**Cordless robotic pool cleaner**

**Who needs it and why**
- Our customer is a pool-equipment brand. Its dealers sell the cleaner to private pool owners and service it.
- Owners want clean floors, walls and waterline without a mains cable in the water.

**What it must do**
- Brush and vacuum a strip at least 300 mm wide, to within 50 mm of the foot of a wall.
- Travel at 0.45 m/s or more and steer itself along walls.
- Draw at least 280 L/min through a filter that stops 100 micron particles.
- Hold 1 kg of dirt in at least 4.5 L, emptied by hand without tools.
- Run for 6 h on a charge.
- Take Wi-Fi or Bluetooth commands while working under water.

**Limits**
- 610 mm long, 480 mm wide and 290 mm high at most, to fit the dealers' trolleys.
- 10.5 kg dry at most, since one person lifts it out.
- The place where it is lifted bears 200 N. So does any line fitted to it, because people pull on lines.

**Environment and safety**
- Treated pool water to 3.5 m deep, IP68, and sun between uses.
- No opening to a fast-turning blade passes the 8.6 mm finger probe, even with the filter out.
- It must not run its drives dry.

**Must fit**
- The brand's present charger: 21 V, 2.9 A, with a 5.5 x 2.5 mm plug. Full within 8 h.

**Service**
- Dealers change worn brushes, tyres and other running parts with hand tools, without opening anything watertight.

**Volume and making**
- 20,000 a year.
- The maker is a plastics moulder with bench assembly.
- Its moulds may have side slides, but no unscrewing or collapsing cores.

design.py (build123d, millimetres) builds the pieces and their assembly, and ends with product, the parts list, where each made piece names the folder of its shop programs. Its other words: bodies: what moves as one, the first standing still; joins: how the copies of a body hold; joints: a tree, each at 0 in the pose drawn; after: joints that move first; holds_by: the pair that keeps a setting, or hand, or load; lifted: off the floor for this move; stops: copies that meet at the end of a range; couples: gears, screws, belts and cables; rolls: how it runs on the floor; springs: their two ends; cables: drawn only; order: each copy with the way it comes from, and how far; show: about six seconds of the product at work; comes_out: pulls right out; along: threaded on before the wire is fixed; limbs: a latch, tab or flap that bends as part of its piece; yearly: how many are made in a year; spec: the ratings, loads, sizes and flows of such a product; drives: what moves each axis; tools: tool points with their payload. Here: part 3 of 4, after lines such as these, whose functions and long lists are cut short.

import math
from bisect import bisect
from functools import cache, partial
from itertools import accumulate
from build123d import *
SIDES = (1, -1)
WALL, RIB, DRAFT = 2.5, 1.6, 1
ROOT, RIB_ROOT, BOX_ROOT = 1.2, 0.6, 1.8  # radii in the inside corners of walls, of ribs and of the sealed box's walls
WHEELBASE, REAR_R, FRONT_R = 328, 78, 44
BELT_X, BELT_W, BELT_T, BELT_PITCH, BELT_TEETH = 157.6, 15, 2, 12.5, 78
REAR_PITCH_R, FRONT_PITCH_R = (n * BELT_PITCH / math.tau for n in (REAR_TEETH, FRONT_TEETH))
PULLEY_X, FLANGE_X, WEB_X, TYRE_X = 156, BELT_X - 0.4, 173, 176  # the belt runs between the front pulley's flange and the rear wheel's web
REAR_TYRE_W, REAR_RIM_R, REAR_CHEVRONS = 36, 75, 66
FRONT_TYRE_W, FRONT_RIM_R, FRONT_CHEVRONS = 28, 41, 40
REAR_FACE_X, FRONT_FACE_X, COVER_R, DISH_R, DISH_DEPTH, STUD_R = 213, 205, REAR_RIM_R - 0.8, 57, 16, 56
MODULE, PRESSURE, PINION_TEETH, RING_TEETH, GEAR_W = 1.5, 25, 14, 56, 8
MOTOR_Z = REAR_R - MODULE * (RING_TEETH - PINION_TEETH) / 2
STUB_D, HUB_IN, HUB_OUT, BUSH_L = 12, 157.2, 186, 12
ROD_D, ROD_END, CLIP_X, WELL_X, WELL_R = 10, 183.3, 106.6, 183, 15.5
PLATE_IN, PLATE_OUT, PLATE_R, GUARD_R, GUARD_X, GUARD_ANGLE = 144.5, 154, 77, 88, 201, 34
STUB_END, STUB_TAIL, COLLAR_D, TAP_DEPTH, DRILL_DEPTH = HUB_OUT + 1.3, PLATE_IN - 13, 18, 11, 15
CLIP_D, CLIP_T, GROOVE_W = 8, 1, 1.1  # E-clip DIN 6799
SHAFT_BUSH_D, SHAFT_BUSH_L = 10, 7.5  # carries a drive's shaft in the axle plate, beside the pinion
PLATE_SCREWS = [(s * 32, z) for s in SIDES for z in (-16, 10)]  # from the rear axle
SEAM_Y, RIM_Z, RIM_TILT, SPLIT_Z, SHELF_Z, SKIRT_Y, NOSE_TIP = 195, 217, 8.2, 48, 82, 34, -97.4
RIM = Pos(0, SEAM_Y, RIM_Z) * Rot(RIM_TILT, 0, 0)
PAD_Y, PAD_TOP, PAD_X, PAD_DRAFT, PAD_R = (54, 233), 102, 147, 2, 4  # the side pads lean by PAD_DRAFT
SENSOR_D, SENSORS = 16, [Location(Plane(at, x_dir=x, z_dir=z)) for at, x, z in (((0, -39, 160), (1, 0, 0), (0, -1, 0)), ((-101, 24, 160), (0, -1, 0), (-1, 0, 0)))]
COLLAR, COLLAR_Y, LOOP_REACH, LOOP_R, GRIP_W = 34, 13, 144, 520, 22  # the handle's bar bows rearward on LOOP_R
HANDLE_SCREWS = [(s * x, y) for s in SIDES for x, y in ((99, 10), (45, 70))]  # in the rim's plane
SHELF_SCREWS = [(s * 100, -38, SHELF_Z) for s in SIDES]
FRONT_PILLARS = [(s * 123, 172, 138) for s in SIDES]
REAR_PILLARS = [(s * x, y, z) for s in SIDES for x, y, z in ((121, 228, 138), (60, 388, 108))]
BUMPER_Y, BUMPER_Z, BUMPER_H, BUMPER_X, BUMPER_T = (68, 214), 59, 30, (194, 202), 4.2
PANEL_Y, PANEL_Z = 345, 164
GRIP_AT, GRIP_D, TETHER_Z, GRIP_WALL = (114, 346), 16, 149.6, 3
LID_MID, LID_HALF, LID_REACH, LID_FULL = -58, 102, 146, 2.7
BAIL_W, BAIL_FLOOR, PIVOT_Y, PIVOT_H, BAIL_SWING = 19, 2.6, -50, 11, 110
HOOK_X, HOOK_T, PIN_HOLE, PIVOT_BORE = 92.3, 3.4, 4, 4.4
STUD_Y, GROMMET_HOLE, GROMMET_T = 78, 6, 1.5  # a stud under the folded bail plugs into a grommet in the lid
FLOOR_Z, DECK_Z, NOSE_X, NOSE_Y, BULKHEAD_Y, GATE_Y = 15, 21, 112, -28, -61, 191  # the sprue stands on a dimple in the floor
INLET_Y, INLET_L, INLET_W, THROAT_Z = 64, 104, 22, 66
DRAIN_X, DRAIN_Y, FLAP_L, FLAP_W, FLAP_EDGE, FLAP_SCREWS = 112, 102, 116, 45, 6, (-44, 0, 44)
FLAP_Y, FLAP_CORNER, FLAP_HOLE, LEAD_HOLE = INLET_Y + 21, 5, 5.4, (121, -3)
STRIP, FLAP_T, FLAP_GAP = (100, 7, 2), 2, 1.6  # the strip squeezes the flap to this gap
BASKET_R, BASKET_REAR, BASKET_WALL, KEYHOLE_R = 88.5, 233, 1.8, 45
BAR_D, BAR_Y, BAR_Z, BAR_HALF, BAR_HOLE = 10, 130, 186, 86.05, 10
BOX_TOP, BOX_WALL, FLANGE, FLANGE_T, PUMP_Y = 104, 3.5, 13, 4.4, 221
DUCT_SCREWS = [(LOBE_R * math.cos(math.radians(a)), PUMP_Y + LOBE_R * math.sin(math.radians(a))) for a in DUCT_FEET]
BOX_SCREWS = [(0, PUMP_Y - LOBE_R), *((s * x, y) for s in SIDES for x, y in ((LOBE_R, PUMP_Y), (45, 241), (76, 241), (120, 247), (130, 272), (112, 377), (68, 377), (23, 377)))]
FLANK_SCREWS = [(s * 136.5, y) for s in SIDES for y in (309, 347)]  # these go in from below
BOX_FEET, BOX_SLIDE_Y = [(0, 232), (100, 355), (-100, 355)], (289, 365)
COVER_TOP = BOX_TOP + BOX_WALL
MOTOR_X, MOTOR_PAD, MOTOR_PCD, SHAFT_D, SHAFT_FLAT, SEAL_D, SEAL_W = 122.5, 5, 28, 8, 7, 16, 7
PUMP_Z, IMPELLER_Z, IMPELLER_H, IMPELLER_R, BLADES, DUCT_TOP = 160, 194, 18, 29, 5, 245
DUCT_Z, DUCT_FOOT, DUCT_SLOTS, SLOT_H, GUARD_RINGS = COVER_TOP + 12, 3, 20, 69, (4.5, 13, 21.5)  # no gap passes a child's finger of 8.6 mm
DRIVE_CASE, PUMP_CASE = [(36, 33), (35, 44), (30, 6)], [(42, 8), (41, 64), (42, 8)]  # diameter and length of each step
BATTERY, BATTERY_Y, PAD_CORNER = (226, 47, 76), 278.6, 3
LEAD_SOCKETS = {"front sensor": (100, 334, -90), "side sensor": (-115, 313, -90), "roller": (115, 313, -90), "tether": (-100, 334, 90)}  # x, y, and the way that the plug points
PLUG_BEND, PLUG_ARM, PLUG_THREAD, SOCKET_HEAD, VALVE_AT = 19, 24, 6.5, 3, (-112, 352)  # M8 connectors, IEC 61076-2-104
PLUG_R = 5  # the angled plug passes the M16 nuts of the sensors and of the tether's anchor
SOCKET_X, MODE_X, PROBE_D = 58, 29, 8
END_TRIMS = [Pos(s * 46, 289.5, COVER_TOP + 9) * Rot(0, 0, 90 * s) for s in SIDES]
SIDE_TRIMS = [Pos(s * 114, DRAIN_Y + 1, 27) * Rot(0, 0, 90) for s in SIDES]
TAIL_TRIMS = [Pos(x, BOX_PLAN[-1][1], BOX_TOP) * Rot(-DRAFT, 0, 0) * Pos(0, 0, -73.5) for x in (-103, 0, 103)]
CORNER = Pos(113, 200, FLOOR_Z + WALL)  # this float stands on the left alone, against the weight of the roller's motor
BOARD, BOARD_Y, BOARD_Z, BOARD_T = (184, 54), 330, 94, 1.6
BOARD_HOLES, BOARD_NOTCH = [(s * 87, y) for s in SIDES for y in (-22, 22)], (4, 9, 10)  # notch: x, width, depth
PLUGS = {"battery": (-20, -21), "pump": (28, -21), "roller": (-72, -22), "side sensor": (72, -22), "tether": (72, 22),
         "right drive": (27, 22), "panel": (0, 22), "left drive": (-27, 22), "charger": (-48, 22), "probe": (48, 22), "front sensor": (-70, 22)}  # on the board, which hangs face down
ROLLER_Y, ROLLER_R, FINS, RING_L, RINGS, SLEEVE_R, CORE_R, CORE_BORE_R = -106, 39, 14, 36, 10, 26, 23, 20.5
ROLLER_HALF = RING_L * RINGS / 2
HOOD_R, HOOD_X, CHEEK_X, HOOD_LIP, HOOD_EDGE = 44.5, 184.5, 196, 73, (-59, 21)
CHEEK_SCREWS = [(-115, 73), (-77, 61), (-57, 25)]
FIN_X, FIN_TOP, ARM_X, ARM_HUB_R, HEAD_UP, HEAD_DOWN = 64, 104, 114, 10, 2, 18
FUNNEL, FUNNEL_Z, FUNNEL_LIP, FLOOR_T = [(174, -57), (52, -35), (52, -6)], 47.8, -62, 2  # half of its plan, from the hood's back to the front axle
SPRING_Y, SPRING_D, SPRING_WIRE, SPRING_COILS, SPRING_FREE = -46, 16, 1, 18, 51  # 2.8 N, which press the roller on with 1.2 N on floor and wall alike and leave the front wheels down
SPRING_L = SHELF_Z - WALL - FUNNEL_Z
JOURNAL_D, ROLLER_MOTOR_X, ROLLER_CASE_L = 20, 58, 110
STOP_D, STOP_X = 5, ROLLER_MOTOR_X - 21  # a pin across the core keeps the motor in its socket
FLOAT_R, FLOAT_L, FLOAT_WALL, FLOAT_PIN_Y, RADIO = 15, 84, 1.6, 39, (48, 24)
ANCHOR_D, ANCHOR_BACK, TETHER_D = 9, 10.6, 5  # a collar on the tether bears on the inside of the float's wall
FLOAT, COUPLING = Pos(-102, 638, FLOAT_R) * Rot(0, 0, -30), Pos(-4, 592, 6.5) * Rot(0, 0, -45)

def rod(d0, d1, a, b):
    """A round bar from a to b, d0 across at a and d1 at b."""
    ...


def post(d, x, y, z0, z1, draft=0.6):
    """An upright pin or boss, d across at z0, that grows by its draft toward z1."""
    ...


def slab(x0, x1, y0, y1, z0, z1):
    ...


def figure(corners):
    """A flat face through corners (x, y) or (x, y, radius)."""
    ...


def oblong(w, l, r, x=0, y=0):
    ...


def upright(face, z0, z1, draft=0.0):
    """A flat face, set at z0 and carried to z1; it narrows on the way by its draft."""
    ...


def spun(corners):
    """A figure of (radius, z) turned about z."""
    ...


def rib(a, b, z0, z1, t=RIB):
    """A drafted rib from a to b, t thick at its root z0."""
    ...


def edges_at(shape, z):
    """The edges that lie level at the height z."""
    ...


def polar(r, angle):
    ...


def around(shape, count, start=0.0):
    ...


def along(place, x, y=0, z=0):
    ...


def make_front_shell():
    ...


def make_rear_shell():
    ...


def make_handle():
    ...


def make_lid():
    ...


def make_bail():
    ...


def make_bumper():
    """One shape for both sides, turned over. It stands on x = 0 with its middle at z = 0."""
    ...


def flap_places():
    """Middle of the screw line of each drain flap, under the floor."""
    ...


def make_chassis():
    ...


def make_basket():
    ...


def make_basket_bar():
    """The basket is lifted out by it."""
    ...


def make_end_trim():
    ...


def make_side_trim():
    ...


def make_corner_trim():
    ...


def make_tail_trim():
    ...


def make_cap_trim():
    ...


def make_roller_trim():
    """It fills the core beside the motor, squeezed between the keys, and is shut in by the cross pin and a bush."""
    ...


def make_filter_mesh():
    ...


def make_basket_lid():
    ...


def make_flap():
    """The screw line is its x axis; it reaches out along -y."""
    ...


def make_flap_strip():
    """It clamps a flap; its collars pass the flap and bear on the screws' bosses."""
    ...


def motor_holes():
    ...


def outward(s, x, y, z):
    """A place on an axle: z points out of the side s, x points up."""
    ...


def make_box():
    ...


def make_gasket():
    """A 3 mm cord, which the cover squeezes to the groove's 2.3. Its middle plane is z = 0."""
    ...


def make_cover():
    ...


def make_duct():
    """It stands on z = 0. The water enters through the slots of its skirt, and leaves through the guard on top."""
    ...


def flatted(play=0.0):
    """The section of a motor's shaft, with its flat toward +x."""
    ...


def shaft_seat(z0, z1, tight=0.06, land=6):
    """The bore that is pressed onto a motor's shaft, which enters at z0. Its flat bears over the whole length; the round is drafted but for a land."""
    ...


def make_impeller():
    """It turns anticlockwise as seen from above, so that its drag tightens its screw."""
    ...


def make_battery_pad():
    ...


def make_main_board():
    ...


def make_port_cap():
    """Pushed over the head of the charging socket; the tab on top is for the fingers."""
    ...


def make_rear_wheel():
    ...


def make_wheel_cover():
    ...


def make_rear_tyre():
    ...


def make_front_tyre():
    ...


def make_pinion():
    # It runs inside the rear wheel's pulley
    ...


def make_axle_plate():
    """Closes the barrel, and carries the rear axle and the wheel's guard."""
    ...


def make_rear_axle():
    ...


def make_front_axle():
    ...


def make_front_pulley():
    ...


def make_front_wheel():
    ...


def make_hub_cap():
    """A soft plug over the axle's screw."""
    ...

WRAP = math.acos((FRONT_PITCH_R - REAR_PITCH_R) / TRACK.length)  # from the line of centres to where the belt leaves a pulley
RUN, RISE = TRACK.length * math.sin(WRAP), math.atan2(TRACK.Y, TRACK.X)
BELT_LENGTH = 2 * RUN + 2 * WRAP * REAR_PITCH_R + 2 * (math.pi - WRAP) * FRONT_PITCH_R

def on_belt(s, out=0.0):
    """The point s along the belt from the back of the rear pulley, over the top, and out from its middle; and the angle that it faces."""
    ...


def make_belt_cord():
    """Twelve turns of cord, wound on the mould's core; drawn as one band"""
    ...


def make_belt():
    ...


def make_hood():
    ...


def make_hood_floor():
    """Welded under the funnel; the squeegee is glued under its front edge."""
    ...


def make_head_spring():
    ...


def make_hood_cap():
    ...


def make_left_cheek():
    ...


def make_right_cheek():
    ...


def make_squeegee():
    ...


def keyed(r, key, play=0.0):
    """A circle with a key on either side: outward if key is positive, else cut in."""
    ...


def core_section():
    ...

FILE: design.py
def make_roller_core():
    # The tube inside the brush rings, with the hole for the motor's stop pin
    with BuildPart() as core:
        with BuildSketch():
            add(core_section())
        extrude(amount=ROLLER_HALF, both=True)
        add(rod(STOP_D, STOP_D, (0, -30, -STOP_X), (0, 30, -STOP_X)), mode=Mode.SUBTRACT)
    return core.part


def brush_ring(end):
    """One length of the finned sleeve; the fins stop short of the next ring, which leaves the slits."""
    half = RING_L / 2
    side = figure([(SLEEVE_R - 1, 0.5 - half), (ROLLER_R, 0.5 - half), *([(ROLLER_R, half - 6, 5), (SLEEVE_R + 3, half - 0.5)] if end else [(ROLLER_R, half - 0.5)]), (SLEEVE_R - 1, half - 0.5)])
    fin = Solid.extrude(Plane.XZ.offset(-2) * side, (0, -4, 0)) & upright(figure([(20, -1.2), (42, -0.6), (42, 0.6), (20, 1.2)]), -half, half)
    with BuildPart() as ring:
        add([post(2 * SLEEVE_R, 0, 0, -half, half, 0), *around(fin, FINS, 90)])
        add(upright(keyed(CORE_R - 0.5, 1.8), -half, half), mode=Mode.SUBTRACT)  # it is stretched over the core
    return ring.part


def make_brush_ring():
    return brush_ring(False)


def make_brush_end_ring():
    return brush_ring(True)


def core_plug(z0, z1, over):
    """What fits the core's bore, between its keys: over is what it is larger at z0; it tapers toward z1."""
    section, land = Rot(0, 0, 90) * keyed(CORE_BORE_R + over / 2, -1.6, 0.2 + max(-over, 0) * 0.7), z0 + math.copysign(3, z1 - z0)
    return upright(section, z0, land) + upright(section, land, z1, DRAFT)


def make_roller_bush():
    """Keyed in an end of the core, it runs on the journal; the cheek keeps it in. Its flange stands on z = 0."""
    bore = JOURNAL_D / 2 + 0.12
    with BuildPart() as bush:
        add([core_plug(0, -8, -0.75), post(2 * SLEEVE_R - 2, 0, 0, 0, 1.2, 0)])
        add([spun([(bore + 2.4, -8), (CORE_BORE_R - 3.4, -8), (CORE_BORE_R - 3.6, -1.2), (bore + 2.6, -1.2)]), spun([(0, -8), (bore + 0.07, -8), (bore, -2), (bore, 0.7), (bore + 0.5, 1.2), (0, 1.2)])], mode=Mode.SUBTRACT)
        add(around(post(3.4, bore + 4.7, 0, -2, 2, 0), 6, 30), mode=Mode.SUBTRACT)  # the core floods and drains through these
    return bush.part


def make_roller_coupling():
    with BuildPart() as coupling:
        add(core_plug(0, 8, -0.8))
        add(rod(2 * CORE_BORE_R - 6.4, 2 * CORE_BORE_R - 6, (0, 0, WALL), (0, 0, 8)), mode=Mode.SUBTRACT)
        add([post(13.6, 0, 0, 15, 1), *around(rib((6, 0), (CORE_BORE_R - 2.5, 0), 1, 7.5), 4)])
        add([shaft_seat(0, 15), *around(post(6, 12.5, 0, -1, WALL + 1, 0), 4, 45)], mode=Mode.SUBTRACT)
    return coupling.part


# Float

def capsule(r):
    straight = FLOAT_L / 2 - FLOAT_R
    return Rot(90, 0, 0) * spun([(0, -straight - r), (r, -straight - r, r - 3), (r, straight + r, r - 3), (0, straight + r)])


def make_float_half():
    """The upper half; the lower is the same piece turned about the tether, which enters along x.
    Afloat, the coupling hangs under it as a keel, and the antenna on the board's far edge stands clear of the water."""
    (length, width), inside = RADIO, capsule(FLOAT_R - 1)
    with BuildPart() as half:
        add(capsule(FLOAT_R))
        add([capsule(FLOAT_R - FLOAT_WALL), slab(-20, 20, -50, 50, -20, 0)], mode=Mode.SUBTRACT)
        add(upright(oblong(7, 18, 1.5, 6.5), FLOAT_R, 9, 2) - capsule(FLOAT_R - 0.4), mode=Mode.SUBTRACT)  # a sunk field
        add([post(1.8, 0, s * 29, FLOAT_R - 0.5, FLOAT_R + 1, 20) for s in SIDES], mode=Mode.SUBTRACT)
        add([rib((-15, s * (length / 2 - 0.1)), (15, s * (length / 2 - 0.1)), FLOAT_R, 0, 1.8) & inside for s in SIDES])
        fillet(half.edges(Select.NEW).filter_by(Plane.XY, reverse=True), RIB_ROOT)
        add(slab(-width / 2 - 0.15, width / 2 + 0.15, -length / 2 - 0.15, length / 2 + 0.15, -1, BOARD_T / 2), mode=Mode.SUBTRACT)  # the radio board lies between the halves
        add(rod(5.1, 5.1, (-20, 0, 0), (-11, 0, 0)), mode=Mode.SUBTRACT)
        add([post(4, 0, s * FLOAT_PIN_Y, 0, 12) & inside for s in SIDES])
        add(post(1.8, 0, FLOAT_PIN_Y, -2, 0.5, 0))
        add(post(1.9, 0, -FLOAT_PIN_Y, 0, 2.5, 0), mode=Mode.SUBTRACT)
    return half.part


def make_radio_board():
    with BuildPart() as board:
        with BuildSketch():
            RectangleRounded(*RADIO, 1)
            with Locations((0, -RADIO[1] / 2)):  # the tether's collar lies here
                RectangleRounded(ANCHOR_D + 1, RADIO[1] - 2 * ANCHOR_BACK + 0.4, 1, mode=Mode.SUBTRACT)
        extrude(amount=BOARD_T)
    return board.part


# Bought parts

def pan_screw(d, length, head, high, point):
    with BuildPart() as screw:
        add(spun([(0, -length), (d * (0.1 if point else 0.38), -length), (d / 2, d * (0.8 if point else 0.12) - length), (d / 2, 0), (head / 2, 0), (head / 2, high * 0.55), (head * 0.33, high), (0, high)]))
        add([Rot(0, 0, a) * slab(-head / 4, head / 4, -d / 10, d / 10, high * 0.35, high) for a in (0, 90)], mode=Mode.SUBTRACT)
    return screw.part

def tapping_screw(d, length):
    return pan_screw(d, length, *{2.9: (5.5, 2.4), 3.5: (6.6, 2.9), 4.2: (8, 3.5)}[d], True)


def machine_screw(d, length):
    return pan_screw(d, length, *{3: (5.6, 2.4), 4: (8, 3.1), 5: (9.5, 3.7)}[d], False)


def washer(bore, d, t):
    with BuildPart() as ring:
        add(spun([(bore / 2, 0), (d / 2, 0), (d / 2, t), (bore / 2, t)]))
    return ring.part


def nut(bore, flats, high):
    with BuildPart() as hexagon:
        with BuildSketch():
            RegularPolygon(flats / 2, 6, major_radius=False)
            Circle(bore / 2, mode=Mode.SUBTRACT)
        extrude(amount=high)
    return hexagon.part


def make_e_clip():
    with BuildPart() as clip:
        with BuildSketch():
            Circle(8)
            Circle(CLIP_D / 2, mode=Mode.SUBTRACT)
            add(figure([(0, -3.3), (-3, -3.3), (-9, -5), (-9, 5), (-3, 3.3), (0, 3.3)]), mode=Mode.SUBTRACT)
        extrude(amount=CLIP_T)
    return clip.part


def make_wheel_bush():
    with BuildPart() as bush:
        add(spun([(6.03, 1 - BUSH_L), (7, 1 - BUSH_L), (7, 0), (10, 0), (10, 1), (6.03, 1)]))
    return bush.part


def make_shaft_bush():
    r = SHAFT_BUSH_D / 2
    with BuildPart() as bush:
        add(spun([(SHAFT_D / 2 + 0.04, 1 - SHAFT_BUSH_L), (r, 1 - SHAFT_BUSH_L), (r, 0), (7.5, 0), (7.5, 1), (SHAFT_D / 2 + 0.04, 1)]))
    return bush.part


def make_shaft_seal():
    with BuildPart() as seal:
        add(spun([(4, 0), (SEAL_D / 2, 0), (SEAL_D / 2, SEAL_W), (7, SEAL_W), (7, 1.6), (5.4, 1.6), (5.4, 5.6), (4, 5), (4.5, 1.2)]))
    return seal.part


def flange_motor(steps):
    """A motor's case: its face lies on z = 0 with a 12 mm pilot and four M3 holes, and it runs down -z by steps of (diameter, length)."""
    with BuildPart() as case:
        z = 0
        for across_it, length in steps:
            add(post(across_it, 0, 0, z, z - length, 0))
            z -= length
        add(post(12, 0, 0, 0, 2, 0))
        add([post(SHAFT_D + 0.04, 0, 0, -14, 3, 0), *(post(3, x, y, -7, 0, 0) for x, y in motor_holes())], mode=Mode.SUBTRACT)
    return case.part


def motor_shaft(length, flat, tapped=False):
    with BuildPart() as shaft:
        add([post(SHAFT_D, 0, 0, -13.9, length - flat, 0), upright(flatted(), length - flat, length)])
        if tapped:
            add(post(4, 0, 0, length - 11, length, 0), mode=Mode.SUBTRACT)
    return shaft.part


def make_roller_motor():
    tail = ROLLER_MOTOR_X - (CHEEK_X - WALL)
    with BuildPart() as case:
        add([post(36, 0, 0, 0, -ROLLER_CASE_L, 0), post(JOURNAL_D, 0, 0, -ROLLER_CASE_L, tail, 0)])
        add([slab(s * 8, s * 12, -12, 12, tail, ROLLER_MOTOR_X - HOOD_X + 0.3) for s in SIDES] + [post(SHAFT_D + 0.04, 0, 0, -14, 3, 0)], mode=Mode.SUBTRACT)
        chamfer(edges_at(case.part, tail), RIB_ROOT)
    return case.part


def make_battery():
    with BuildPart() as pack:
        Box(*BATTERY, align=(Align.CENTER, Align.CENTER, Align.MIN))
        fillet(pack.edges().filter_by(Axis.Z), 11)
        fillet(edges_at(pack, 0) + edges_at(pack, BATTERY[2]), 2)  # the edges of its shrink sleeve
    return pack.part


def make_lead_socket():
    """The panel's face lies on z = 0."""
    floor = SOCKET_HEAD - PLUG_THREAD - 0.5
    with BuildPart() as socket:
        add(spun([(0, -12), (4, -12), (4, -8), (5, -8), (5, 0), (6.5, 0), (6.5, SOCKET_HEAD), (4, SOCKET_HEAD), (4, floor), (0, floor)]))
    return socket.part


def make_lead_plug():
    """Its front end lies on z = 0, and its lead leaves along x."""
    with BuildPart() as plug:
        add(spun([(0, 0), (3.6, 0), (4, 0.4), (4, PLUG_THREAD), (PLUG_R, PLUG_THREAD), (PLUG_R, PLUG_BEND + PLUG_R, 4), (0, PLUG_BEND + PLUG_R)]))
        add(rod(9.4, 7.5, (0, 0, PLUG_BEND), (PLUG_ARM, 0, PLUG_BEND)))
    return plug.part


def make_relief_valve():
    with BuildPart() as valve:
        add([nut(10, 17, 4), spun([(0, -10), (6, -10), (6, 4), (8, 4), (8, 7.5, 1.5), (0, 7.5)])])
    return valve.part


def make_grommet():
    """The panel's face lies on z = 0."""
    r, t = GROMMET_HOLE / 2, GROMMET_T
    with BuildPart() as grommet:
        add(spun([(2, 1.5, 0.3), (4.5, 1.5, 0.6), (4.5, 0), (r, 0), (r, -t), (4.5, -t), (4.5, -t - 1.5, 0.6), (2, -t - 1.5, 0.3)]))
    return grommet.part


def make_tether_grip():
    with BuildPart() as grip:
        add(spun([(2.5, 8), (4.4, 8, 0.8), (5.6, 3), (10, 3, 1), (10, 0), (GRIP_D / 2, 0), (GRIP_D / 2, -8), (2.5, -8)]))
    return grip.part


def make_float_anchor():
    """It lies as in the float, where the tether leaves along x; its face has the curve of the wall."""
    with BuildPart() as anchor:
        add(rod(ANCHOR_D, ANCHOR_D, (ANCHOR_BACK, 0, 0), (FLOAT_R, 0, 0)) & capsule(FLOAT_R - FLOAT_WALL))
        add(rod(TETHER_D, TETHER_D, (0, 0, 0), (FLOAT_R, 0, 0)), mode=Mode.SUBTRACT)
    return anchor.part


def make_grooved_pin():
    with BuildPart() as pin:
        with BuildSketch():
            Circle(PIN_HOLE / 2)
            for side in (-17, 17):
                with PolarLocations(1.845, 3, start_angle=side):
                    Circle(0.28)
        extrude(amount=-14.8)
        add([rod(3.9, 3, (0, 0, -14.8), (0, 0, -16)), spun([(0, 0), (3.5, 0), (3.2, 2.4, 2), (0, 2.4)])])
    return pin.part


def make_lock_nut():
    with BuildPart() as lock:
        add([nut(8, 13, 6.8), spun([(4, 6.8), (6.1, 6.8), (5.2, 9.2), (4, 9.2)])])
    return lock.part


def make_probe():
    with BuildPart() as probe:
        add(spun([(0, -14), (PROBE_D / 2, -14), (PROBE_D / 2, 0), (6.5, 0), (6.5, 2, 0.8), (0, 2)]))
    return probe.part


def make_sensor():
    with BuildPart() as sensor:
        add(spun([(0, -20), (SENSOR_D / 2, -20), (SENSOR_D / 2, 0), (10, 0), (10, 1.6, 0.6), (0, 1.6)]))
    return sensor.part


def make_button():
    with BuildPart() as button:
        add(spun([(0, -26), (7, -26), (7, -15), (8, -15), (8, 0), (9, 0), (9, 2, 0.8), (6.2, 2), (6.2, 1.4), (6, 1.4), (6, 2.3), (0, 2.3)]))
    return button.part


def panel_case(face):
    """A part for a 12 mm hole; face: its section inside the bezel."""
    with BuildPart() as case:
        add(spun([(0, -20), (5, -20), (5, -11), (6, -11), (6, 0), (7, 0), (7, 2, 0.8), (4.6, 2), *face]))
    return case.part


def make_mode_button():
    return panel_case([(4.6, 1.4), (4.4, 1.4), (4.4, 2.3), (0, 2.3)])


def make_status_lamp():
    return panel_case([(4.6, 3.6, 1.5), (0, 3.6)])


def make_socket():
    with BuildPart() as socket:
        add(spun([(0, -18), (5, -18), (5, -11), (6, -11), (6, 0), (7.5, 0), (7.5, 5, 0.8), (2.85, 5), (2.85, -6), (1.25, -6), (1.25, 2), (0, 2)]))
    return socket.part


def make_tether_coupling():
    ribs = [(r, z) for z0 in (9, 13.5, 18, 22.5) for r, z in ((4.2, z0), (6.5 - z0 / 18, z0 + 0.6), (6.5 - z0 / 18, z0 + 2.6), (4.2, z0 + 3.2))]
    half = [(6.5, 6, 0.8), (4.2, 6), *ribs, (3.6, 26), (0, 26)]
    with BuildPart() as coupling:
        add(spun([*((r, -z, *k) for r, z, *k in half[::-1]), *half]))
    return coupling.part


def lead_socket_place(name):
    x, y, turn = LEAD_SOCKETS[name]
    return Pos(x, y, COVER_TOP) * Rot(0, 0, turn)


def facing_up(x, y, z):
    """The place of a screw that is driven from below."""
    return Pos(x, y, z) * Rot(180, 0, 0)


if __name__ == "__main__":
    chassis, front_shell, rear_shell, handle, bumper = make_chassis(), make_front_shell(), make_rear_shell(), make_handle(), make_bumper()
    lid, bail, basket, basket_lid, mesh, flap = make_lid(), make_bail(), make_basket(), make_basket_lid(), make_filter_mesh(), make_flap()
    box, cover, gasket, duct, impeller, pad = make_box(), make_cover(), make_gasket(), make_duct(), make_impeller(), make_battery_pad()
    plate, rear_axle, rear_wheel, rear_tyre, wheel_cover = make_axle_plate(), make_rear_axle(), make_rear_wheel(), make_rear_tyre(), make_wheel_cover()
    pinion, belt, pulley, front_wheel, front_tyre, hub_cap = make_pinion(), make_belt(), make_front_pulley(), make_front_wheel(), make_front_tyre(), make_hub_cap()
    ring, end_ring, roller_bush, float_half, strip = make_brush_ring(), make_brush_end_ring(), make_roller_bush(), make_float_half(), make_flap_strip()
    drive_motor, drive_shaft = flange_motor(DRIVE_CASE), motor_shaft(WEB_X - 1 - MOTOR_X, WEB_X - 1 - PULLEY_X)
    seal, bush, shaft_bush, sensor, clip = make_shaft_seal(), make_wheel_bush(), make_shaft_bush(), make_sensor(), make_e_clip()
    lead_socket, lead_plug, socket_nut, panel_nut, cord = make_lead_socket(), make_lead_plug(), nut(10, 12, 2.5), nut(12, 14, 3), make_belt_cord()
    small, short, medium, stout = (tapping_screw(*size) for size in ((2.9, 9.5), (3.5, 13), (3.5, 16), (4.2, 16)))
    m3, m5, bonded, large = machine_screw(3, 12), machine_screw(5, 10), washer(3, 7.5, 1), washer(5.3, 15, 1.2)
    sensor_nut, axle_nut, nut_washer, grooved_pin = washer(SENSOR_D, 20, 4), make_lock_nut(), washer(8.4, 16, 1.6), make_grooved_pin()
    end_trim, side_trim, tail_trim, grommet = make_end_trim(), make_side_trim(), make_tail_trim(), make_grommet()

    here = Location()
    rear = [outward(s, 0, WHEELBASE, REAR_R) for s in SIDES]
    mesh_angle = on_belt(math.ceil((WRAP * REAR_PITCH_R + RUN + 30) / BELT_PITCH) * BELT_LENGTH / BELT_TEETH)[1]  # of a tooth on the front pulley
    front = [outward(s, 0, 0, FRONT_R) * Rot(0, 0, s * (mesh_angle - 90)) for s in SIDES]
    drives = [outward(s, MOTOR_X, WHEELBASE, MOTOR_Z) for s in SIDES]
    pump = Pos(0, PUMP_Y, PUMP_Z)
    roller = outward(-1, 0, ROLLER_Y, ROLLER_R)
    axle_ends = [a * Pos(0, 0, STUB_END) for a in rear] + [a * Pos(0, 0, ROD_END) for a in front]
    motor_seats = [m * Pos(x, y, MOTOR_PAD) for m in (*drives, pump) for x, y in motor_holes()]
    side_view = Plane.YZ.location
    belts = [Pos(x, 0, FRONT_R) * side_view for x in (BELT_X, -BELT_X - BELT_W)]
    sockets = [lead_socket_place(name) for name in LEAD_SOCKETS]
    flap_seats = [Pos(0, FLAP_Y, THROAT_Z), *(place * Rot(180, 0, 0) for place in flap_places())]

    assembly = Compound(children=[
        here * chassis,  # Chassis-1
        here * front_shell,  # Front shell-1
        here * rear_shell,  # Rear shell-1
        RIM * handle,  # Handle-1
        *[Pos(s * PAD_X, 0, BUMPER_Z) * Rot(0, 90 - 90 * s, 0) * bumper for s in SIDES],  # Bumper
        RIM * lid,  # Lid-1
        RIM * bail,  # Bail-1
        *[RIM * outward(-s, 7.3 + BAIL_W - LID_HALF, PIVOT_Y, PIVOT_H) * grooved_pin for s in SIDES],  # Bail pin
        *[place * grommet for place in (RIM * Pos(0, STUD_Y, BAIL_FLOOR - 0.4), Pos(*LEAD_HOLE, SHELF_Z - WALL + GROMMET_T))],  # Grommet
        Pos(*GRIP_AT, TETHER_Z) * make_tether_grip(),  # Tether grip-1
        Pos(*GRIP_AT, TETHER_Z - GRIP_WALL - 3) * nut(GRIP_D, 18, 3),  # Grip nut-1
        *[place * end_trim for place in END_TRIMS],  # End trim
        *[place * side_trim for place in SIDE_TRIMS],  # Side trim
        *[place * tail_trim for place in TAIL_TRIMS],  # Tail trim
        CORNER * make_corner_trim(),  # Corner trim-1
        here * basket,  # Basket-1
        here * basket_lid,  # Basket lid-1
        here * mesh,  # Filter mesh-1
        outward(1, 0, BAR_Y, BAR_Z) * make_basket_bar(),  # Basket bar-1
        *[outward(s, BAR_HALF + BASKET_WALL + 0.12, BAR_Y, BAR_Z) * small for s in SIDES],  # Bar screw
        Pos(0, FLAP_Y, THROAT_Z) * flap,  # Flap-1
        *[place * Pos(0, 0, -FLAP_T) * flap for place in flap_places()],  # Flap
        *[place * strip for place in flap_seats],  # Flap strip
        *[place * Pos(x, 0, FLAP_GAP + STRIP[2]) * small for place in flap_seats for x in FLAP_SCREWS],  # Flap screw
        here * box,  # Motor box-1
        here * cover,  # Box cover-1
        Pos(0, 0, BOX_TOP - 0.8) * gasket,  # Box gasket-1
        Pos(0, BATTERY_Y, DECK_Z + BOX_WALL) * make_battery(),  # Battery-1
        *[Pos(s * 55, BATTERY_Y, DECK_Z + BOX_WALL + BATTERY[2]) * pad for s in SIDES],  # Battery pad
        Pos(0, BOARD_Y, BOARD_Z) * Rot(0, 180, 0) * make_main_board(),  # Main board-1
        *[m * drive_motor for m in drives],  # Drive motor
        *[m * drive_shaft for m in drives],  # Drive motor shaft
        pump * flange_motor(PUMP_CASE),  # Pump motor-1
        pump * motor_shaft(IMPELLER_Z + IMPELLER_H - PUMP_Z - 0.2, IMPELLER_H - 0.2, True),  # Pump motor shaft-1
        *[m * Pos(0, 0, MOTOR_PAD) * seal for m in (*drives, pump, pump * Pos(0, 0, SEAL_W))],  # Shaft seal
        *[seat * bonded for seat in motor_seats],  # Sealing washer
        *[seat * Pos(0, 0, 1) * m3 for seat in motor_seats],  # Motor screw
        Pos(0, PUMP_Y, IMPELLER_Z) * impeller,  # Impeller-1
        Pos(0, PUMP_Y, IMPELLER_Z + IMPELLER_H) * washer(4.3, 12, 1),  # Impeller washer-1
        Pos(0, PUMP_Y, IMPELLER_Z + IMPELLER_H + 1) * machine_screw(4, 10),  # Impeller screw-1
        Pos(0, PUMP_Y, DUCT_Z) * duct,  # Duct-1
        *[place * lead_socket for place in sockets[:2]],  # Sensor socket
        *[place * lead_socket for place in sockets[2:]],  # Lead socket
        *[place * Pos(0, 0, -BOX_WALL - 2.5) * socket_nut for place in sockets],  # Connector nut
        *[place * Pos(0, 0, SOCKET_HEAD - PLUG_THREAD) * lead_plug for place in sockets[:2]],  # Sensor plug
        *[place * Pos(0, 0, SOCKET_HEAD - PLUG_THREAD) * lead_plug for place in sockets[2:]],  # Lead plug
        Pos(*VALVE_AT, COVER_TOP) * make_relief_valve(),  # Relief valve-1
        Pos(*VALVE_AT, BOX_TOP - 5) * nut(12, 18, 5),  # Valve nut-1
        Pos(0, PANEL_Y, PANEL_Z) * make_button(),  # Power button-1
        Pos(0, PANEL_Y, PANEL_Z - BOX_WALL - 3) * nut(16, 18, 3),  # Button nut-1
        Pos(MODE_X, PANEL_Y, PANEL_Z) * make_mode_button(),  # Mode button-1
        Pos(-MODE_X, PANEL_Y, PANEL_Z) * make_status_lamp(),  # Status lamp-1
        *[Pos(s * MODE_X, PANEL_Y, PANEL_Z - BOX_WALL - 3) * panel_nut for s in SIDES],  # Panel nut
        Pos(SOCKET_X, PANEL_Y, PANEL_Z) * make_socket(),  # Charging socket-1
        Pos(SOCKET_X, PANEL_Y, PANEL_Z - BOX_WALL - 3) * panel_nut,  # Socket nut-1
        Pos(SOCKET_X, PANEL_Y, PANEL_Z) * make_port_cap(),  # Port cap-1
        Pos(-SOCKET_X, PANEL_Y, PANEL_Z) * make_probe(),  # Water probe-1
        Pos(-SOCKET_X, PANEL_Y, PANEL_Z - BOX_WALL - 3) * nut(PROBE_D, 12, 3),  # Probe nut-1
        *[place * sensor for place in SENSORS],  # Ultrasonic sensor
        *[place * Pos(0, 0, -WALL - 4) * sensor_nut for place in SENSORS],  # Sensor nut
        *[a * plate for a in rear],  # Axle plate
        *[outward(s, PLATE_OUT, WHEELBASE, MOTOR_Z) * shaft_bush for s in SIDES],  # Shaft bush
        *[a * rear_axle for a in rear],  # Rear axle
        *[a * facing_up(0, 0, PLATE_IN) * nut_washer for a in rear],  # Nut washer
        *[a * facing_up(0, 0, PLATE_IN - 1.6) * axle_nut for a in rear],  # Axle nut
        *[outward(s, 0, WHEELBASE, MOTOR_Z) * pinion for s in SIDES],  # Pinion
        *[a * rear_wheel for a in rear],  # Rear wheel
        *[a * end * bush for a in rear for end in (facing_up(0, 0, HUB_IN), Pos(0, 0, HUB_OUT))],  # Wheel bush
        *[outward(-1, s * (-TYRE_X - REAR_TYRE_W / 2), WHEELBASE, REAR_R) * rear_tyre for s in SIDES],  # Rear tyre
        *[a * wheel_cover for a in rear],  # Wheel cover
        *[a * Pos(*polar(STUD_R, angle), REAR_FACE_X - 6.5) * short for a in rear for angle in (60, 180, 300)],  # Wheel cover screw
        outward(1, 0, 0, FRONT_R) * make_front_axle(),  # Front axle-1
        *[outward(s, CLIP_X - CLIP_T, 0, FRONT_R) * clip for s in SIDES],  # Axle clip
        *[a * pulley for a in front],  # Front pulley
        *[a * front_wheel for a in front],  # Front wheel
        *[outward(-1, s * (-TYRE_X - FRONT_TYRE_W / 2), 0, FRONT_R) * Rot(0, 0, 90 - mesh_angle) * front_tyre for s in SIDES],  # Front tyre
        *[a * hub_cap for a in front],  # Hub cap
        *[end * large for end in axle_ends],  # Axle washer
        *[end * Pos(0, 0, 1.2) * m5 for end in axle_ends],  # Axle screw
        *[place * belt for place in belts],  # Belt
        *[place * cord for place in belts],  # Belt cord
        here * make_hood(),  # Hood-1
        here * make_hood_floor(),  # Hood floor-1
        Pos(0, SPRING_Y, FUNNEL_Z) * make_head_spring(),  # Head spring-1
        here * make_hood_cap(),  # Hood cap-1
        here * make_cap_trim(),  # Cap trim-1
        side_view * make_left_cheek(),  # Left cheek-1
        side_view * make_right_cheek(),  # Right cheek-1
        *[outward(s, CHEEK_X - 2.6, y, z) * small for s in SIDES for y, z in CHEEK_SCREWS],  # Cheek screw
        here * make_squeegee(),  # Squeegee-1
        roller * Pos(0, 0, -ROLLER_MOTOR_X) * make_roller_motor(),  # Roller motor-1
        roller * Pos(0, 0, -ROLLER_MOTOR_X) * motor_shaft(18, 15),  # Roller motor shaft-1
        roller * Pos(0, 0, 3 - ROLLER_MOTOR_X) * make_roller_coupling(),  # Roller coupling-1
        roller * make_roller_core(),  # Roller core-1
        roller * Pos(0, 0, (ROLLER_HALF - 8 + STOP_D / 2 - STOP_X) / 2) * make_roller_trim(),  # Roller trim-1
        roller * Pos(0, 22.5, -STOP_X) * Rot(90, 0, 0) * post(STOP_D, 0, 0, 0, 45, 0),  # Roller pin-1
        *[outward(s, ROLLER_HALF, ROLLER_Y, ROLLER_R) * roller_bush for s in SIDES],  # Roller bush
        *[roller * Pos(0, 0, RING_L * (k + 0.5) - ROLLER_HALF) * ring for k in range(1, RINGS - 1)],  # Brush ring
        *[outward(s, ROLLER_HALF - RING_L / 2, ROLLER_Y, ROLLER_R) * end_ring for s in SIDES],  # Brush end ring
        *[Pos(x, y, COVER_TOP) * medium for x, y in BOX_SCREWS],  # Box screw
        *[facing_up(x, y, BOX_TOP - FLANGE_T + 0.07) * medium for x, y in FLANK_SCREWS],  # Flank screw
        *[Pos(x, y, DUCT_Z + 3) * short for x, y in DUCT_SCREWS],  # Duct screw
        *[facing_up(x, BOARD_Y + y, BOARD_Z - BOARD_T) * small for x, y in BOARD_HOLES],  # Board screw
        *[facing_up(x, y, DECK_Z - WALL) * short for x, y in BOX_FEET],  # Foot screw
        *[facing_up(x, y, z - WALL) * short for x, y, z in SHELF_SCREWS + FRONT_PILLARS + REAR_PILLARS],  # Shell screw
        *[RIM * facing_up(x, y, -COLLAR - WALL) * short for x, y in HANDLE_SCREWS],  # Handle screw
        *[outward(-s, WALL - PAD_X, y, BUMPER_Z) * stout for s in SIDES for y in BUMPER_Y],  # Bumper screw
        *[a * Pos(z, y, PLATE_IN + 4) * short for a in rear for y, z in PLATE_SCREWS],  # Plate screw
        *[FLOAT * Rot(turn, 0, 180) * float_half for turn in (0, 180)],  # Float half
        FLOAT * Pos(0, 0, -BOARD_T / 2) * Rot(0, 0, 90) * make_radio_board(),  # Radio board-1
        FLOAT * make_float_anchor(),  # Float anchor-1
        COUPLING * Rot(0, 90, 0) * make_tether_coupling(),  # Tether coupling-1
    ])


UP, DOWN, LEFT, RIGHT, BACK, AHEAD = [0, 0, 1], [0, 0, -1], [1, 0, 0], [-1, 0, 0], [0, 1, 0], [0, -1, 0]
TO_RIM, FROM_RIM = ([0, -way * math.sin(math.radians(RIM_TILT)), way * math.cos(math.radians(RIM_TILT))] for way in SIDES)
HANDS = (("left", 1, 1), ("right", -1, 2))  # name, side, number of its copies
BLACK, DARK, GREY, ORANGE = "#232325 plastic", "#353537 plastic", "#b4b3b5 plastic", "#f58a1f plastic"


def copies(name, first, last=None):
    return [f"{name}-{k}" for k in range(first, (last or first) + 1)]


def made(name, material, finish, **more):
    return {name: {"folder": name.lower().replace(" ", "_"), "material": material, "finish": finish, **more}}


def stainless(name, size):
    return {name: {"bought": size, "material": "stainless steel 316", "finish": "stainless steel"}}


def unit(name, bought, material, finish, grams, *threads):
    return {name: {"bought": bought, "material": material, "finish": finish, "grams": grams, **({"threads": list(threads)} if threads else {})}}


def thread(male, d, pitch, z0, z1, x=0, y=0):
    return {"male": male, "d": d, "pitch": pitch, "from": [x, y, z0], "to": [x, y, z1]}


def put(names, way=None, travel=30, **more):
    return {"put": [names] if isinstance(names, str) else names, **({"from": way, "travel": travel} if way else {}), **more}


def each_side(step):
    """The steps for the left, then for the right; step takes the way out and the side's number."""
    return [one for _, s, k in HANDS for one in step([s, 0, 0], k)]


def lead(d, finish, *stops):
    return {"d": d, "finish": finish, "through": [[body[0] if body else "frame", list(at), list(way)] for at, way, *body in stops]}


def plug(name, z=BOARD_Z - 8):
    x, y = PLUGS[name]
    return (-x, BOARD_Y + y, z), UP


def in_plug(name):
    """Where a lead enters its plug on the box."""
    turn = LEAD_SOCKETS[name][2]
    return along(lead_socket_place(name), PLUG_ARM, 0, SOCKET_HEAD - PLUG_THREAD + PLUG_BEND), AHEAD if turn > 0 else BACK


def from_socket(name):
    """From the tail of a socket down into the box, and up again into its plug on the board."""
    (x, y, _), ((px, py, _), _) = LEAD_SOCKETS[name], plug(name)
    return [((x, y, COVER_TOP - 12), DOWN), ((x, y, 86), DOWN), (((x + px) / 2, (y + py) / 2, 70), (px - x, py - y, 0)), plug(name)]


def from_console(x, z, name, pin=0):
    """Down behind the board, and up into a plug; pin: how far along that plug."""
    (px, py, pz), _ = plug(name)
    px, out = px + pin, math.copysign(14, x)
    return [((x, PANEL_Y, z), DOWN), ((px + out, 360.5, 104), DOWN), ((px + out, 360.5, 84), DOWN), ((px + out / 2, (py + 360.5) / 2, 75.6), (-out, py - 360.5, 0)), ((px, py, 84), UP), ((px, py, pz), UP)]


DRIVE_UNIT = "brushless planetary gear motor 36 mm with Hall sensors, 18 V 12 W 1 A, 19:1, 260 rpm, 0.45 N m, long shaft"
PUMP_UNIT = "brushless motor 42 x 80 mm, 18 V 60 W 4 A, 2800 rpm, 0.2 N m, long shaft, hard chromed and ground for lip seals"
ROLLER_UNIT = "sealed brushless planetary gear motor 36 mm with built-in Hall driver, IP68, 18 V 12 W 1 A, 27:1, 200 rpm, 0.5 N m"
FACE_HOLES = [thread(False, 3, 0.5, 0, -7, x, y) for x, y in motor_holes()]
PIVOT = list((RIM * Pos(0, PIVOT_Y, PIVOT_H)).position)
GEAR_RATIO = RING_TEETH / PINION_TEETH

product = {
    "name": "Cordless pool robot with front roller",
    "yearly": 20000,
    "pieces": {
        **made("Chassis", "ABS", BLACK), **made("Front shell", "ASA", GREY), **made("Rear shell", "ASA", DARK), **made("Handle", "ASA", DARK),
        **made("Bumper", "PBT-GF30", DARK), **made("Lid", "ASA", DARK), **made("Bail", "ASA", DARK),
        **made("Basket", "PP", "light grey plastic"), **made("Basket lid", "PP", "light grey plastic"), **made("Flap", "silicone", "black rubber"), **made("Flap strip", "ABS", BLACK),
        **made("Motor box", "PBT-GF30", BLACK), **made("Box cover", "PBT-GF30", "#55555c plastic"), **made("Box gasket", "rubber EPDM", "black rubber"),
        **made("Battery pad", "foam", "dark grey foam"), **made("Main board", "FR4", "green"), **made("Radio board", "FR4", "green"),
        **made("Impeller", "PA6-GF30", BLACK), **made("Duct", "ABS", BLACK), **made("Port cap", "silicone", "black rubber"),
        **made("Axle plate", "PBT-GF30", DARK), **made("Pinion", "acetal (POM)", "white plastic"), **made("Rear wheel", "acetal (POM)", BLACK),
        **made("Rear axle", "stainless steel 316", "stainless steel", threads=[thread(True, 8, 1.25, STUB_TAIL, PLATE_IN + 3), thread(False, 5, 0.8, STUB_END, STUB_END - TAP_DEPTH)]),
        **made("Front axle", "stainless steel 316", "stainless steel", threads=[thread(False, 5, 0.8, s * ROD_END, s * (ROD_END - TAP_DEPTH)) for s in SIDES]),
        **made("Rear tyre", "TPU", "#2b2b2c rubber"), **made("Front tyre", "TPU", "#2b2b2c rubber"), **made("Belt", "TPU", "#1c1c1d rubber"),
        **made("Wheel cover", "ASA", DARK), **made("Front pulley", "acetal (POM)", BLACK), **made("Front wheel", "acetal (POM)", DARK), **made("Hub cap", "TPE", BLACK),
        **made("Head spring", "stainless steel 316", "stainless steel"), **made("Hood", "ASA", ORANGE), **made("Hood floor", "ASA", ORANGE), **made("Hood cap", "ASA", ORANGE), **made("Left cheek", "ASA", ORANGE), **made("Right cheek", "ASA", ORANGE),
        **made("Squeegee", "rubber EPDM", "black rubber"), **made("Roller core", "PVC", "dark grey plastic"), **made("Roller coupling", "acetal (POM)", "white plastic"),
        **made("Roller bush", "acetal (POM)", BLACK), **made("Brush ring", "TPE", "#2b2b2c rubber"), **made("Brush end ring", "TPE", "#2b2b2c rubber"),
        **made("Float half", "ASA", "#c4c4c6 plastic"), **made("Basket bar", "PVC", "dark grey plastic"), **made("End trim", "foam", "white foam"), **made("Side trim", "foam", "white foam"),
        **made("Tail trim", "foam", "white foam"), **made("Corner trim", "foam", "white foam"), **made("Cap trim", "foam", "white foam"), **made("Roller trim", "foam", "white foam"),
        **unit("Drive motor", DRIVE_UNIT, "steel", "steel", 420, *FACE_HOLES), **unit("Drive motor shaft", DRIVE_UNIT, "stainless steel 316", "stainless steel", 24),
        **unit("Pump motor", PUMP_UNIT, "steel", "black paint", 600, *FACE_HOLES),
        **unit("Pump motor shaft", PUMP_UNIT, "stainless steel 316", "stainless steel", 24, thread(False, 4, 0.7, IMPELLER_Z + IMPELLER_H - PUMP_Z - 0.2, IMPELLER_Z + IMPELLER_H - PUMP_Z - 11.2)),
        **unit("Roller motor", ROLLER_UNIT, "stainless steel 316", "stainless steel", 400), **unit("Roller motor shaft", ROLLER_UNIT, "stainless steel 316", "stainless steel", 12),
        **unit("Battery", "lithium-ion battery pack 18.5 V 20 Ah 370 Wh, 5S4P of 21700 cells of 5 Ah, with 20 A protection board, balancer, fuse and thermistor, XT30 plug", "lithium-ion cells", "blue plastic", 1650),
        **unit("Filter mesh", "filter mesh sleeve, polypropylene, 75 micron", "PP mesh fabric", "white fabric", 14),
        **unit("Shaft seal", "rotary shaft seal 8 x 16 x 7, double lip, FKM", "rubber FKM", "black rubber", 2),
        **unit("Wheel bush", "flanged plain bush 12 x 14 x 12, flange 20, plastic", "acetal (POM)", "light grey plastic", 1),
        **unit("Shaft bush", "flanged plain bush 8 x 10 x 7.5, flange 15, plastic", "acetal (POM)", "light grey plastic", 0.45),
        **unit("Belt cord", "polyester tension cord 0.7 mm, 12 m, 1 kN per unit strain", "polyester fabric", "white fabric", 6),
        **{k: v for name, pins in (("Sensor", 3), ("Lead", 4)) for k, v in {
            **unit(f"{name} socket", f"circular connector M8 A, {pins} pins, panel, front mount, 3 A, IP68, with its O-ring", "brass", "nickel", 6.3,
                   thread(True, 10, 0.75, 0, -8), thread(False, 8, 1, SOCKET_HEAD, SOCKET_HEAD - PLUG_THREAD - 0.5)),
            **unit(f"{name} plug", f"circular cable plug M8 A, {pins} pins, angled, 3 A, IP68, moulded on its lead", "PA6", BLACK, 6, thread(True, 8, 1, 0, PLUG_THREAD))}.items()},
        **unit("Connector nut", "panel nut M10 x 0.75", "brass", "nickel", 1, thread(False, 10, 0.75, 0, 2.5)),
        **unit("Relief valve", "pressure relief valve M12 x 1.5, opens outward at 0.25 bar, IP68, with its O-ring", "PA6", BLACK, 4, thread(True, 12, 1.5, 0, -10)),
        **unit("Valve nut", "locknut M12 x 1.5, nylon", "PA6", BLACK, 1, thread(False, 12, 1.5, 0, 5)),
        **unit("Power button", "panel push button switch 16 mm, latching, flush, 3 A, IP68, with its O-ring", "stainless steel 316", "stainless steel", 16, thread(True, 16, 1, 0, -15)),
        **unit("Button nut", "panel nut M16 x 1", "brass", "nickel", 2, thread(False, 16, 1, 0, 3)),
        **unit("Mode button", "panel push button switch 12 mm, momentary, flush, 1 A, IP68, with its O-ring", "stainless steel 316", "stainless steel", 9, thread(True, 12, 1, 0, -11)),
        **unit("Status lamp", "panel LED indicator 12 mm, red, green and blue, common cathode, 20 mA, IP68, with its O-ring", "PC", "#dfe3e6 plastic", 3, thread(True, 12, 1, 0, -11)),

        **unit("Panel nut", "panel nut M12 x 1", "brass", "nickel", 1.4, thread(False, 12, 1, 0, 3)),
        **unit("Charging socket", "sealed DC barrel socket, panel 5.5 x 2.5, M12, 24 V 5 A, with its O-ring", "brass", "nickel", 9, thread(True, 12, 1, 0, -11)),
        **unit("Socket nut", "panel nut M12 x 1", "brass", "nickel", 1.4, thread(False, 12, 1, 0, 3)),
        **unit("Water probe", "water sensing probe M8, two electrodes, IP68, with its O-ring", "PVC", BLACK, 3, thread(True, PROBE_D, 1, 0, -14)),
        **unit("Probe nut", "panel nut M8 x 1", "brass", "nickel", 1.6, thread(False, PROBE_D, 1, 0, 3)),
        **unit("Grommet", "split rubber grommet for a 6 mm hole, 6 x 4, 1.5 mm panel", "rubber EPDM", "black rubber", 0.2),
        **unit("Tether grip", "cord anchor M16 x 1, moulded on the tether and tied to its aramid core, holds 500 N", "PA6", BLACK, 3, thread(True, GRIP_D, 1, 0, -8)),
        **unit("Grip nut", "panel nut M16 x 1", "stainless steel 316", "stainless steel", 2, thread(False, GRIP_D, 1, 0, 3)),
        **unit("Bail pin", "grooved pin 4 x 16, round head, stainless steel, ISO 8746", "stainless steel 316", "stainless steel", 2),
        **unit("Ultrasonic sensor", "underwater ultrasonic distance sensor M16, IP68, 5 V", "PVC", "#2e2e30 plastic", 12, thread(True, SENSOR_D, 1, 0, -20)),
        **unit("Sensor nut", "ring nut M16 x 1, nylon", "PA6", BLACK, 1, thread(False, SENSOR_D, 1, 0, 4)),
        **unit("Tether coupling", "inline cable connector, 4 pins, IP68, screw-locked, moulded on the tether and tied to its aramid core", "PA6", BLACK, 14),
        **unit("Float anchor", "cord anchor collar 9 mm, moulded on the tether and tied to its aramid core", "PA6", BLACK, 0.12),
        **unit("Axle washer", "large washer ISO 7093 M5, 5.3 x 15 x 1.2", "stainless steel 316", "stainless steel", 1.5),
        **unit("Impeller washer", "large washer ISO 7093 M4, 4.3 x 12 x 1", "stainless steel 316", "stainless steel", 0.8),
        **unit("Sealing washer", "bonded seal M3, 3.6 x 7.5 x 1, stainless ring with a self-centring FKM lip", "stainless steel 316", "stainless steel", 0.2),
        # The three machine screws carry a locking patch
        **stainless("Motor screw", "ISO7045 M3x12"), **stainless("Impeller screw", "ISO7045 M4x10"), **stainless("Axle screw", "ISO7045 M5x10"),
        **stainless("Axle nut", "ISO7040 M8"), **stainless("Nut washer", "ISO7089 M8"), **stainless("Axle clip", "DIN6799 8"), **stainless("Roller pin", "ISO2338 5x45"),
        **stainless("Cheek screw", "TAPPING 2.9x9.5"), **stainless("Board screw", "TAPPING 2.9x9.5"), **stainless("Box screw", "TAPPING 3.5x16"),
        **stainless("Duct screw", "TAPPING 3.5x13"), **stainless("Bumper screw", "TAPPING 4.2x16"), **stainless("Foot screw", "TAPPING 3.5x13"),
        **stainless("Shell screw", "TAPPING 3.5x13"), **stainless("Handle screw", "TAPPING 3.5x13"), **stainless("Plate screw", "TAPPING 3.5x13"),
        **stainless("Wheel cover screw", "TAPPING 3.5x13"), **stainless("Flank screw", "TAPPING 3.5x16"), **stainless("Flap screw", "TAPPING 2.9x9.5"), **stainless("Bar screw", "TAPPING 2.9x9.5"),
    },
    "bodies": {
        "frame": ["Chassis-1"],
        **{f"{hand} rear wheel": [f"Rear wheel-{k}", f"Rear tyre-{k}", f"Wheel cover-{k}", *copies("Wheel bush", 2 * k - 1, 2 * k), *copies("Wheel cover screw", 3 * k - 2, 3 * k)] for hand, _, k in HANDS},
        **{f"{hand} pinion": [f"Pinion-{k}", f"Drive motor shaft-{k}"] for hand, _, k in HANDS},
        **{f"{hand} front wheel": [f"Front wheel-{k}", f"Front pulley-{k}", f"Front tyre-{k}", f"Hub cap-{k}"] for hand, _, k in HANDS},
        "head": ["Hood-1", "Hood floor-1", "Hood cap-1", "Cap trim-1", "Left cheek-1", "Right cheek-1", "Squeegee-1", "Roller motor-1", *copies("Cheek screw", 1, 6)],
        "roller": ["Roller core-1", "Roller trim-1", "Roller motor shaft-1", "Roller coupling-1", "Roller pin-1", *copies("Roller bush", 1, 2), *copies("Brush ring", 1, RINGS - 2), *copies("Brush end ring", 1, 2)],
        "impeller": ["Impeller-1", "Pump motor shaft-1", "Impeller washer-1", "Impeller screw-1"],
        "port cap": ["Port cap-1"],
        "lid": ["Lid-1", "Grommet-1"],
        "bail": ["Bail-1", *copies("Bail pin", 1, 2)],
        "basket": ["Basket-1", "Basket lid-1", "Filter mesh-1", "Flap-1", "Flap strip-1", *copies("Flap screw", 1, 3), "Basket bar-1", *copies("Bar screw", 1, 2)],
    },
    "joins": [
        *([a.format(k), b.format(k), "press"] for k in (1, 2) for a, b in (
            ("Shaft seal-{}", "Motor box-1"), ("Pinion-{}", "Drive motor shaft-{}"), ("Rear tyre-{}", "Rear wheel-{}"), ("Front tyre-{}", "Front wheel-{}"),
            ("Front wheel-{}", "Front pulley-{}"), ("Hub cap-{}", "Front wheel-{}"), ("Bail pin-{}", "Bail-1"), ("Side trim-{}", "Chassis-1"),
            ("End trim-{}", "Box cover-1"), ("Shaft bush-{}", "Axle plate-{}"))),
        *([f"Wheel bush-{k}", f"Rear wheel-{(k + 1) // 2}", "press"] for k in range(1, 5)),
        *([f"Battery pad-{k}", "Battery-1", "glue"] for k in (1, 2)),
        *([f"Belt-{k}", f"Belt cord-{k}", "overmould"] for k in (1, 2)),
        *([f"Shaft seal-{k}", "Box cover-1", "press"] for k in (3, 4)),
        *([f"Tail trim-{k}", "Motor box-1", "glue"] for k in (1, 2, 3)),
        ["Corner trim-1", "Chassis-1", "press"], ["Cap trim-1", "Hood cap-1", "glue"],
        ["Grommet-1", "Lid-1", "snap"], ["Grommet-2", "Chassis-1", "snap"],
        ["Basket lid-1", "Basket-1", "rests"], ["Filter mesh-1", "Basket-1", "weld"],
        ["Hood cap-1", "Hood-1", "weld"], ["Hood floor-1", "Hood-1", "weld"], ["Squeegee-1", "Hood floor-1", "glue"], ["Roller motor-1", "Left cheek-1", "press"],
        ["Roller coupling-1", "Roller motor shaft-1", "press"],
        ["Float half-1", "Float half-2", "weld"],
        ["Float anchor-1", "Float half-2", "glue"],  # resin beds it on the wall, and seals the tether into its hole
    ],
    "joints": [
        *({"name": f"{hand} {name}", "type": "hinge", "on": "frame", "moves": f"{hand} {name}", "at": [s * WEB_X, y, z], "axis": LEFT}
          for hand, s, _ in HANDS for name, y, z in (("rear wheel", WHEELBASE, REAR_R), ("pinion", WHEELBASE, MOTOR_Z), ("front wheel", 0, FRONT_R))),
        {"name": "head", "type": "hinge", "on": "frame", "moves": "head", "at": [0, 0, FRONT_R], "axis": LEFT, "range": [-HEAD_UP, HEAD_DOWN], "lifted": True, "holds_by": "load"},
        {"name": "roller", "type": "hinge", "on": "head", "moves": "roller", "at": [0, ROLLER_Y, ROLLER_R], "axis": LEFT},
        {"name": "impeller", "type": "hinge", "on": "frame", "moves": "impeller", "at": [0, PUMP_Y, IMPELLER_Z], "axis": UP},
        {"name": "port cap", "type": "slide", "on": "frame", "moves": "port cap", "at": [SOCKET_X, PANEL_Y, PANEL_Z], "axis": UP, "range": [0, 30], "comes_out": True, "holds_by": ["Port cap-1", "Charging socket-1"]},
        {"name": "lid", "type": "slide", "on": "frame", "moves": "lid", "at": PIVOT, "axis": UP, "range": [0, 260], "comes_out": True, "after": {"bail": BAIL_SWING}, "holds_by": "hand"},
        {"name": "bail", "type": "hinge", "on": "lid", "moves": "bail", "at": PIVOT, "axis": LEFT, "range": [0, BAIL_SWING], "holds_by": ["Bail-1", "Grommet-1"]},
        {"name": "basket", "type": "slide", "on": "frame", "moves": "basket", "at": [0, INLET_Y, DECK_Z], "axis": UP, "range": [0, 210], "comes_out": True, "after": {"bail": BAIL_SWING, "lid": 260}, "holds_by": "hand"},
    ],
    "stops": [{"joint": "head", "at": -HEAD_UP, "between": ["Hood-1", "Chassis-1"]}, {"joint": "head", "at": HEAD_DOWN, "between": ["Hood-1", "Chassis-1"]},
              {"joint": "bail", "at": BAIL_SWING, "between": ["Bail-1", "Lid-1"]}],
    "springs": [{"copy": "Head spring-1", "from": ["head", [0, SPRING_Y, FUNNEL_Z]], "to": ["frame", [0, SPRING_Y, FUNNEL_Z + SPRING_L]]}],
    "couples": [
        *({"follows": f"{hand} pinion", "drive": f"{hand} rear wheel", "ratio": GEAR_RATIO, "between": [f"Pinion-{k}", f"Rear wheel-{k}"]} for hand, _, k in HANDS),
        *({"follows": f"{hand} front wheel", "drive": f"{hand} rear wheel", "between": [f"Front pulley-{k}", f"Rear wheel-{k}"], "belt": f"Belt-{k}"} for hand, _, k in HANDS),
    ],
    "limbs": [{"name": "inlet flap", "of": "Flap-1", "box": [[-FLAP_L, -FLAP_W, -1], [FLAP_L, -4, FLAP_T + 1]], "at": [0, FLAP_Y - 4, THROAT_Z + FLAP_T], "axis": RIGHT, "range": [0, 60]}],
    "rolls": {"along": AHEAD, "wheels": [[f"{hand} {end} wheel", f"{end.title()} tyre-{k}"] for hand, _, k in HANDS for end in ("rear", "front")]},
    "drives": [
        *({"joint": f"{hand} rear wheel", "by": [f"Drive motor-{k}", f"Drive motor shaft-{k}"], "rated": 1.6, "peak": 3.6, "speed": 370} for hand, _, k in HANDS),
        {"joint": "roller", "by": ["Roller motor-1", "Roller motor shaft-1"], "rated": 0.5, "peak": 1.2, "speed": 1200},
        {"joint": "impeller", "by": ["Pump motor-1", "Pump motor shaft-1"], "rated": 0.2, "peak": 0.28, "speed": 16800},
    ],
    "tools": [{"on": "Basket-1", "at": [0, 110, 90], "payload_kg": 1}],
    # Supply: the battery gives 18.5 V (21 V full), 20 A at most, to J1 of the main board, through its own protection and the board's 15 A fuse.
    # Motor rail, 18.5 V, 7 A rated and 12.5 A with every drive at its peak: behind Q1, which the power button (J2) switches; out, it cuts all drives.
    # Logic: 5 V 0.6 A from U1, 3.3 V 0.1 A from U2. Mode button and status lamp: J2.
    # Charging: the maker's 21 V 2.9 A charger holds current and voltage, the pack's own board watches cells and heat. From J3 it passes a 4 A fuse, Q2, which opens above 21.7 V, and a diode; bleed resistors hold both sides of Q2 at ground while no charger is on.
    # Drives: U5 left (J7) and U6 right (J8), 8 A bridges that commutate by the motors' Hall sensors from standstill, limited to 2.3 A. No brakes.
    # Pump: the controller commutates U7, a bridge of 4 A and 8 A peak (J9). Roller: its driver is built in; rail, speed command and tacho on J10, 2.4 A peak.
    # Water probe: 3.3 V on J11. While it is dry the controller keeps all four motors still.
    # Front and side sensor: 5 V and a serial line on J4 and J5. Float: 5 V and a serial pair on J6, through the tether.
    # Roller, sensors and tether plug into sealed sockets on the cover, so the box is shut and leak-tested by itself.
    "cables": [
        # The leads of battery and drives have 150 mm to spare, so they are plugged in with the cover lying beside the box
        lead(4, "red rubber", ((-30, BATTERY_Y + BATTERY[1] / 2, 45), BACK), ((-10, 320, 42), LEFT), ((12, 340, 38), BACK), ((-6, 356, 36), RIGHT), ((-24, 342, 52), (0, -0.6, 0.8)),
             ((-4, 326, 62), LEFT), plug("battery", 78), plug("battery")),
        *(lead(4.4, "black rubber", ((s * (MOTOR_X - sum(l for _, l in DRIVE_CASE)), WHEELBASE, MOTOR_Z), (-s, 0, 0)), ((s * 25, 342, 45), BACK), ((s * 40, 355.5, 42), (s, 0, 0)), ((s * 90, 355.5, 42), (s, 0, 0)),
               ((s * 105, 355, 56), UP), ((s * 90, 354, 70), (-s, 0, 0)), ((s * 43, 352, 70), (-s, 0, 0)), plug(f"{hand} drive")) for hand, s, _ in HANDS),
        lead(2.4, "black rubber", ((-4, PUMP_Y + 20.7, 84), (0, 0.5, 0.87)), ((-4, 248.7, 97.6), (0, 0.5, 0.87)), ((-4, 256.8, 102.25), BACK), ((-4, 300, 102.25), BACK), ((-4, 309, 93), DOWN), ((-4, 309, 82), DOWN),
             ((-16, 308.5, 70), RIGHT), plug("pump", 82), plug("pump")),  # three wires side by side
        lead(2.4, "black rubber", *from_console(0, PANEL_Z - 26, "panel")),
        *(lead(2.4, "black rubber", *from_console(s * MODE_X, PANEL_Z - 20, "panel", s * 6)) for s in SIDES),
        lead(2.6, "red rubber", *from_console(SOCKET_X, PANEL_Z - 18, "charger")),
        lead(2.4, "black rubber", *from_console(-SOCKET_X, PANEL_Z - 14, "probe")),
        *(lead(2.6, "black rubber", *from_socket(name)) for name in LEAD_SOCKETS),
        # The sensors' leads are slack enough to be plugged in with the front shell standing beside the chassis
        lead(3, "black rubber", (along(SENSORS[0], 0, 0, -20), BACK), ((10, -9, 158), (1, 0, -0.2)), ((40, -20, 125), (0, -0.3, -1)), ((20, -30, 98), RIGHT), ((-30, -30, 98), RIGHT), ((-45, -16, 104), BACK),
             ((-30, -4, 110), LEFT), ((40, -2, 118), (1, 0.2, 0.1)), ((80, 30, 134), (0.6, 0.8, 0.1)), ((98, 100, 140), BACK), ((98, 228, 138), BACK), ((100, 290, 123), BACK), in_plug("front sensor")),
        lead(3, "black rubber", (along(SENSORS[1], 0, 0, -20), LEFT), ((-72, 22, 150), (0, -0.2, -1)), ((-74, 18, 100), DOWN), ((-88, 18, 84), RIGHT), ((-102, 22, 100), (0, 0.2, 1)), ((-104, 60, 122), BACK),
             ((-104, 228, 124), BACK), ((-113, 276, 123), BACK), in_plug("side sensor")),
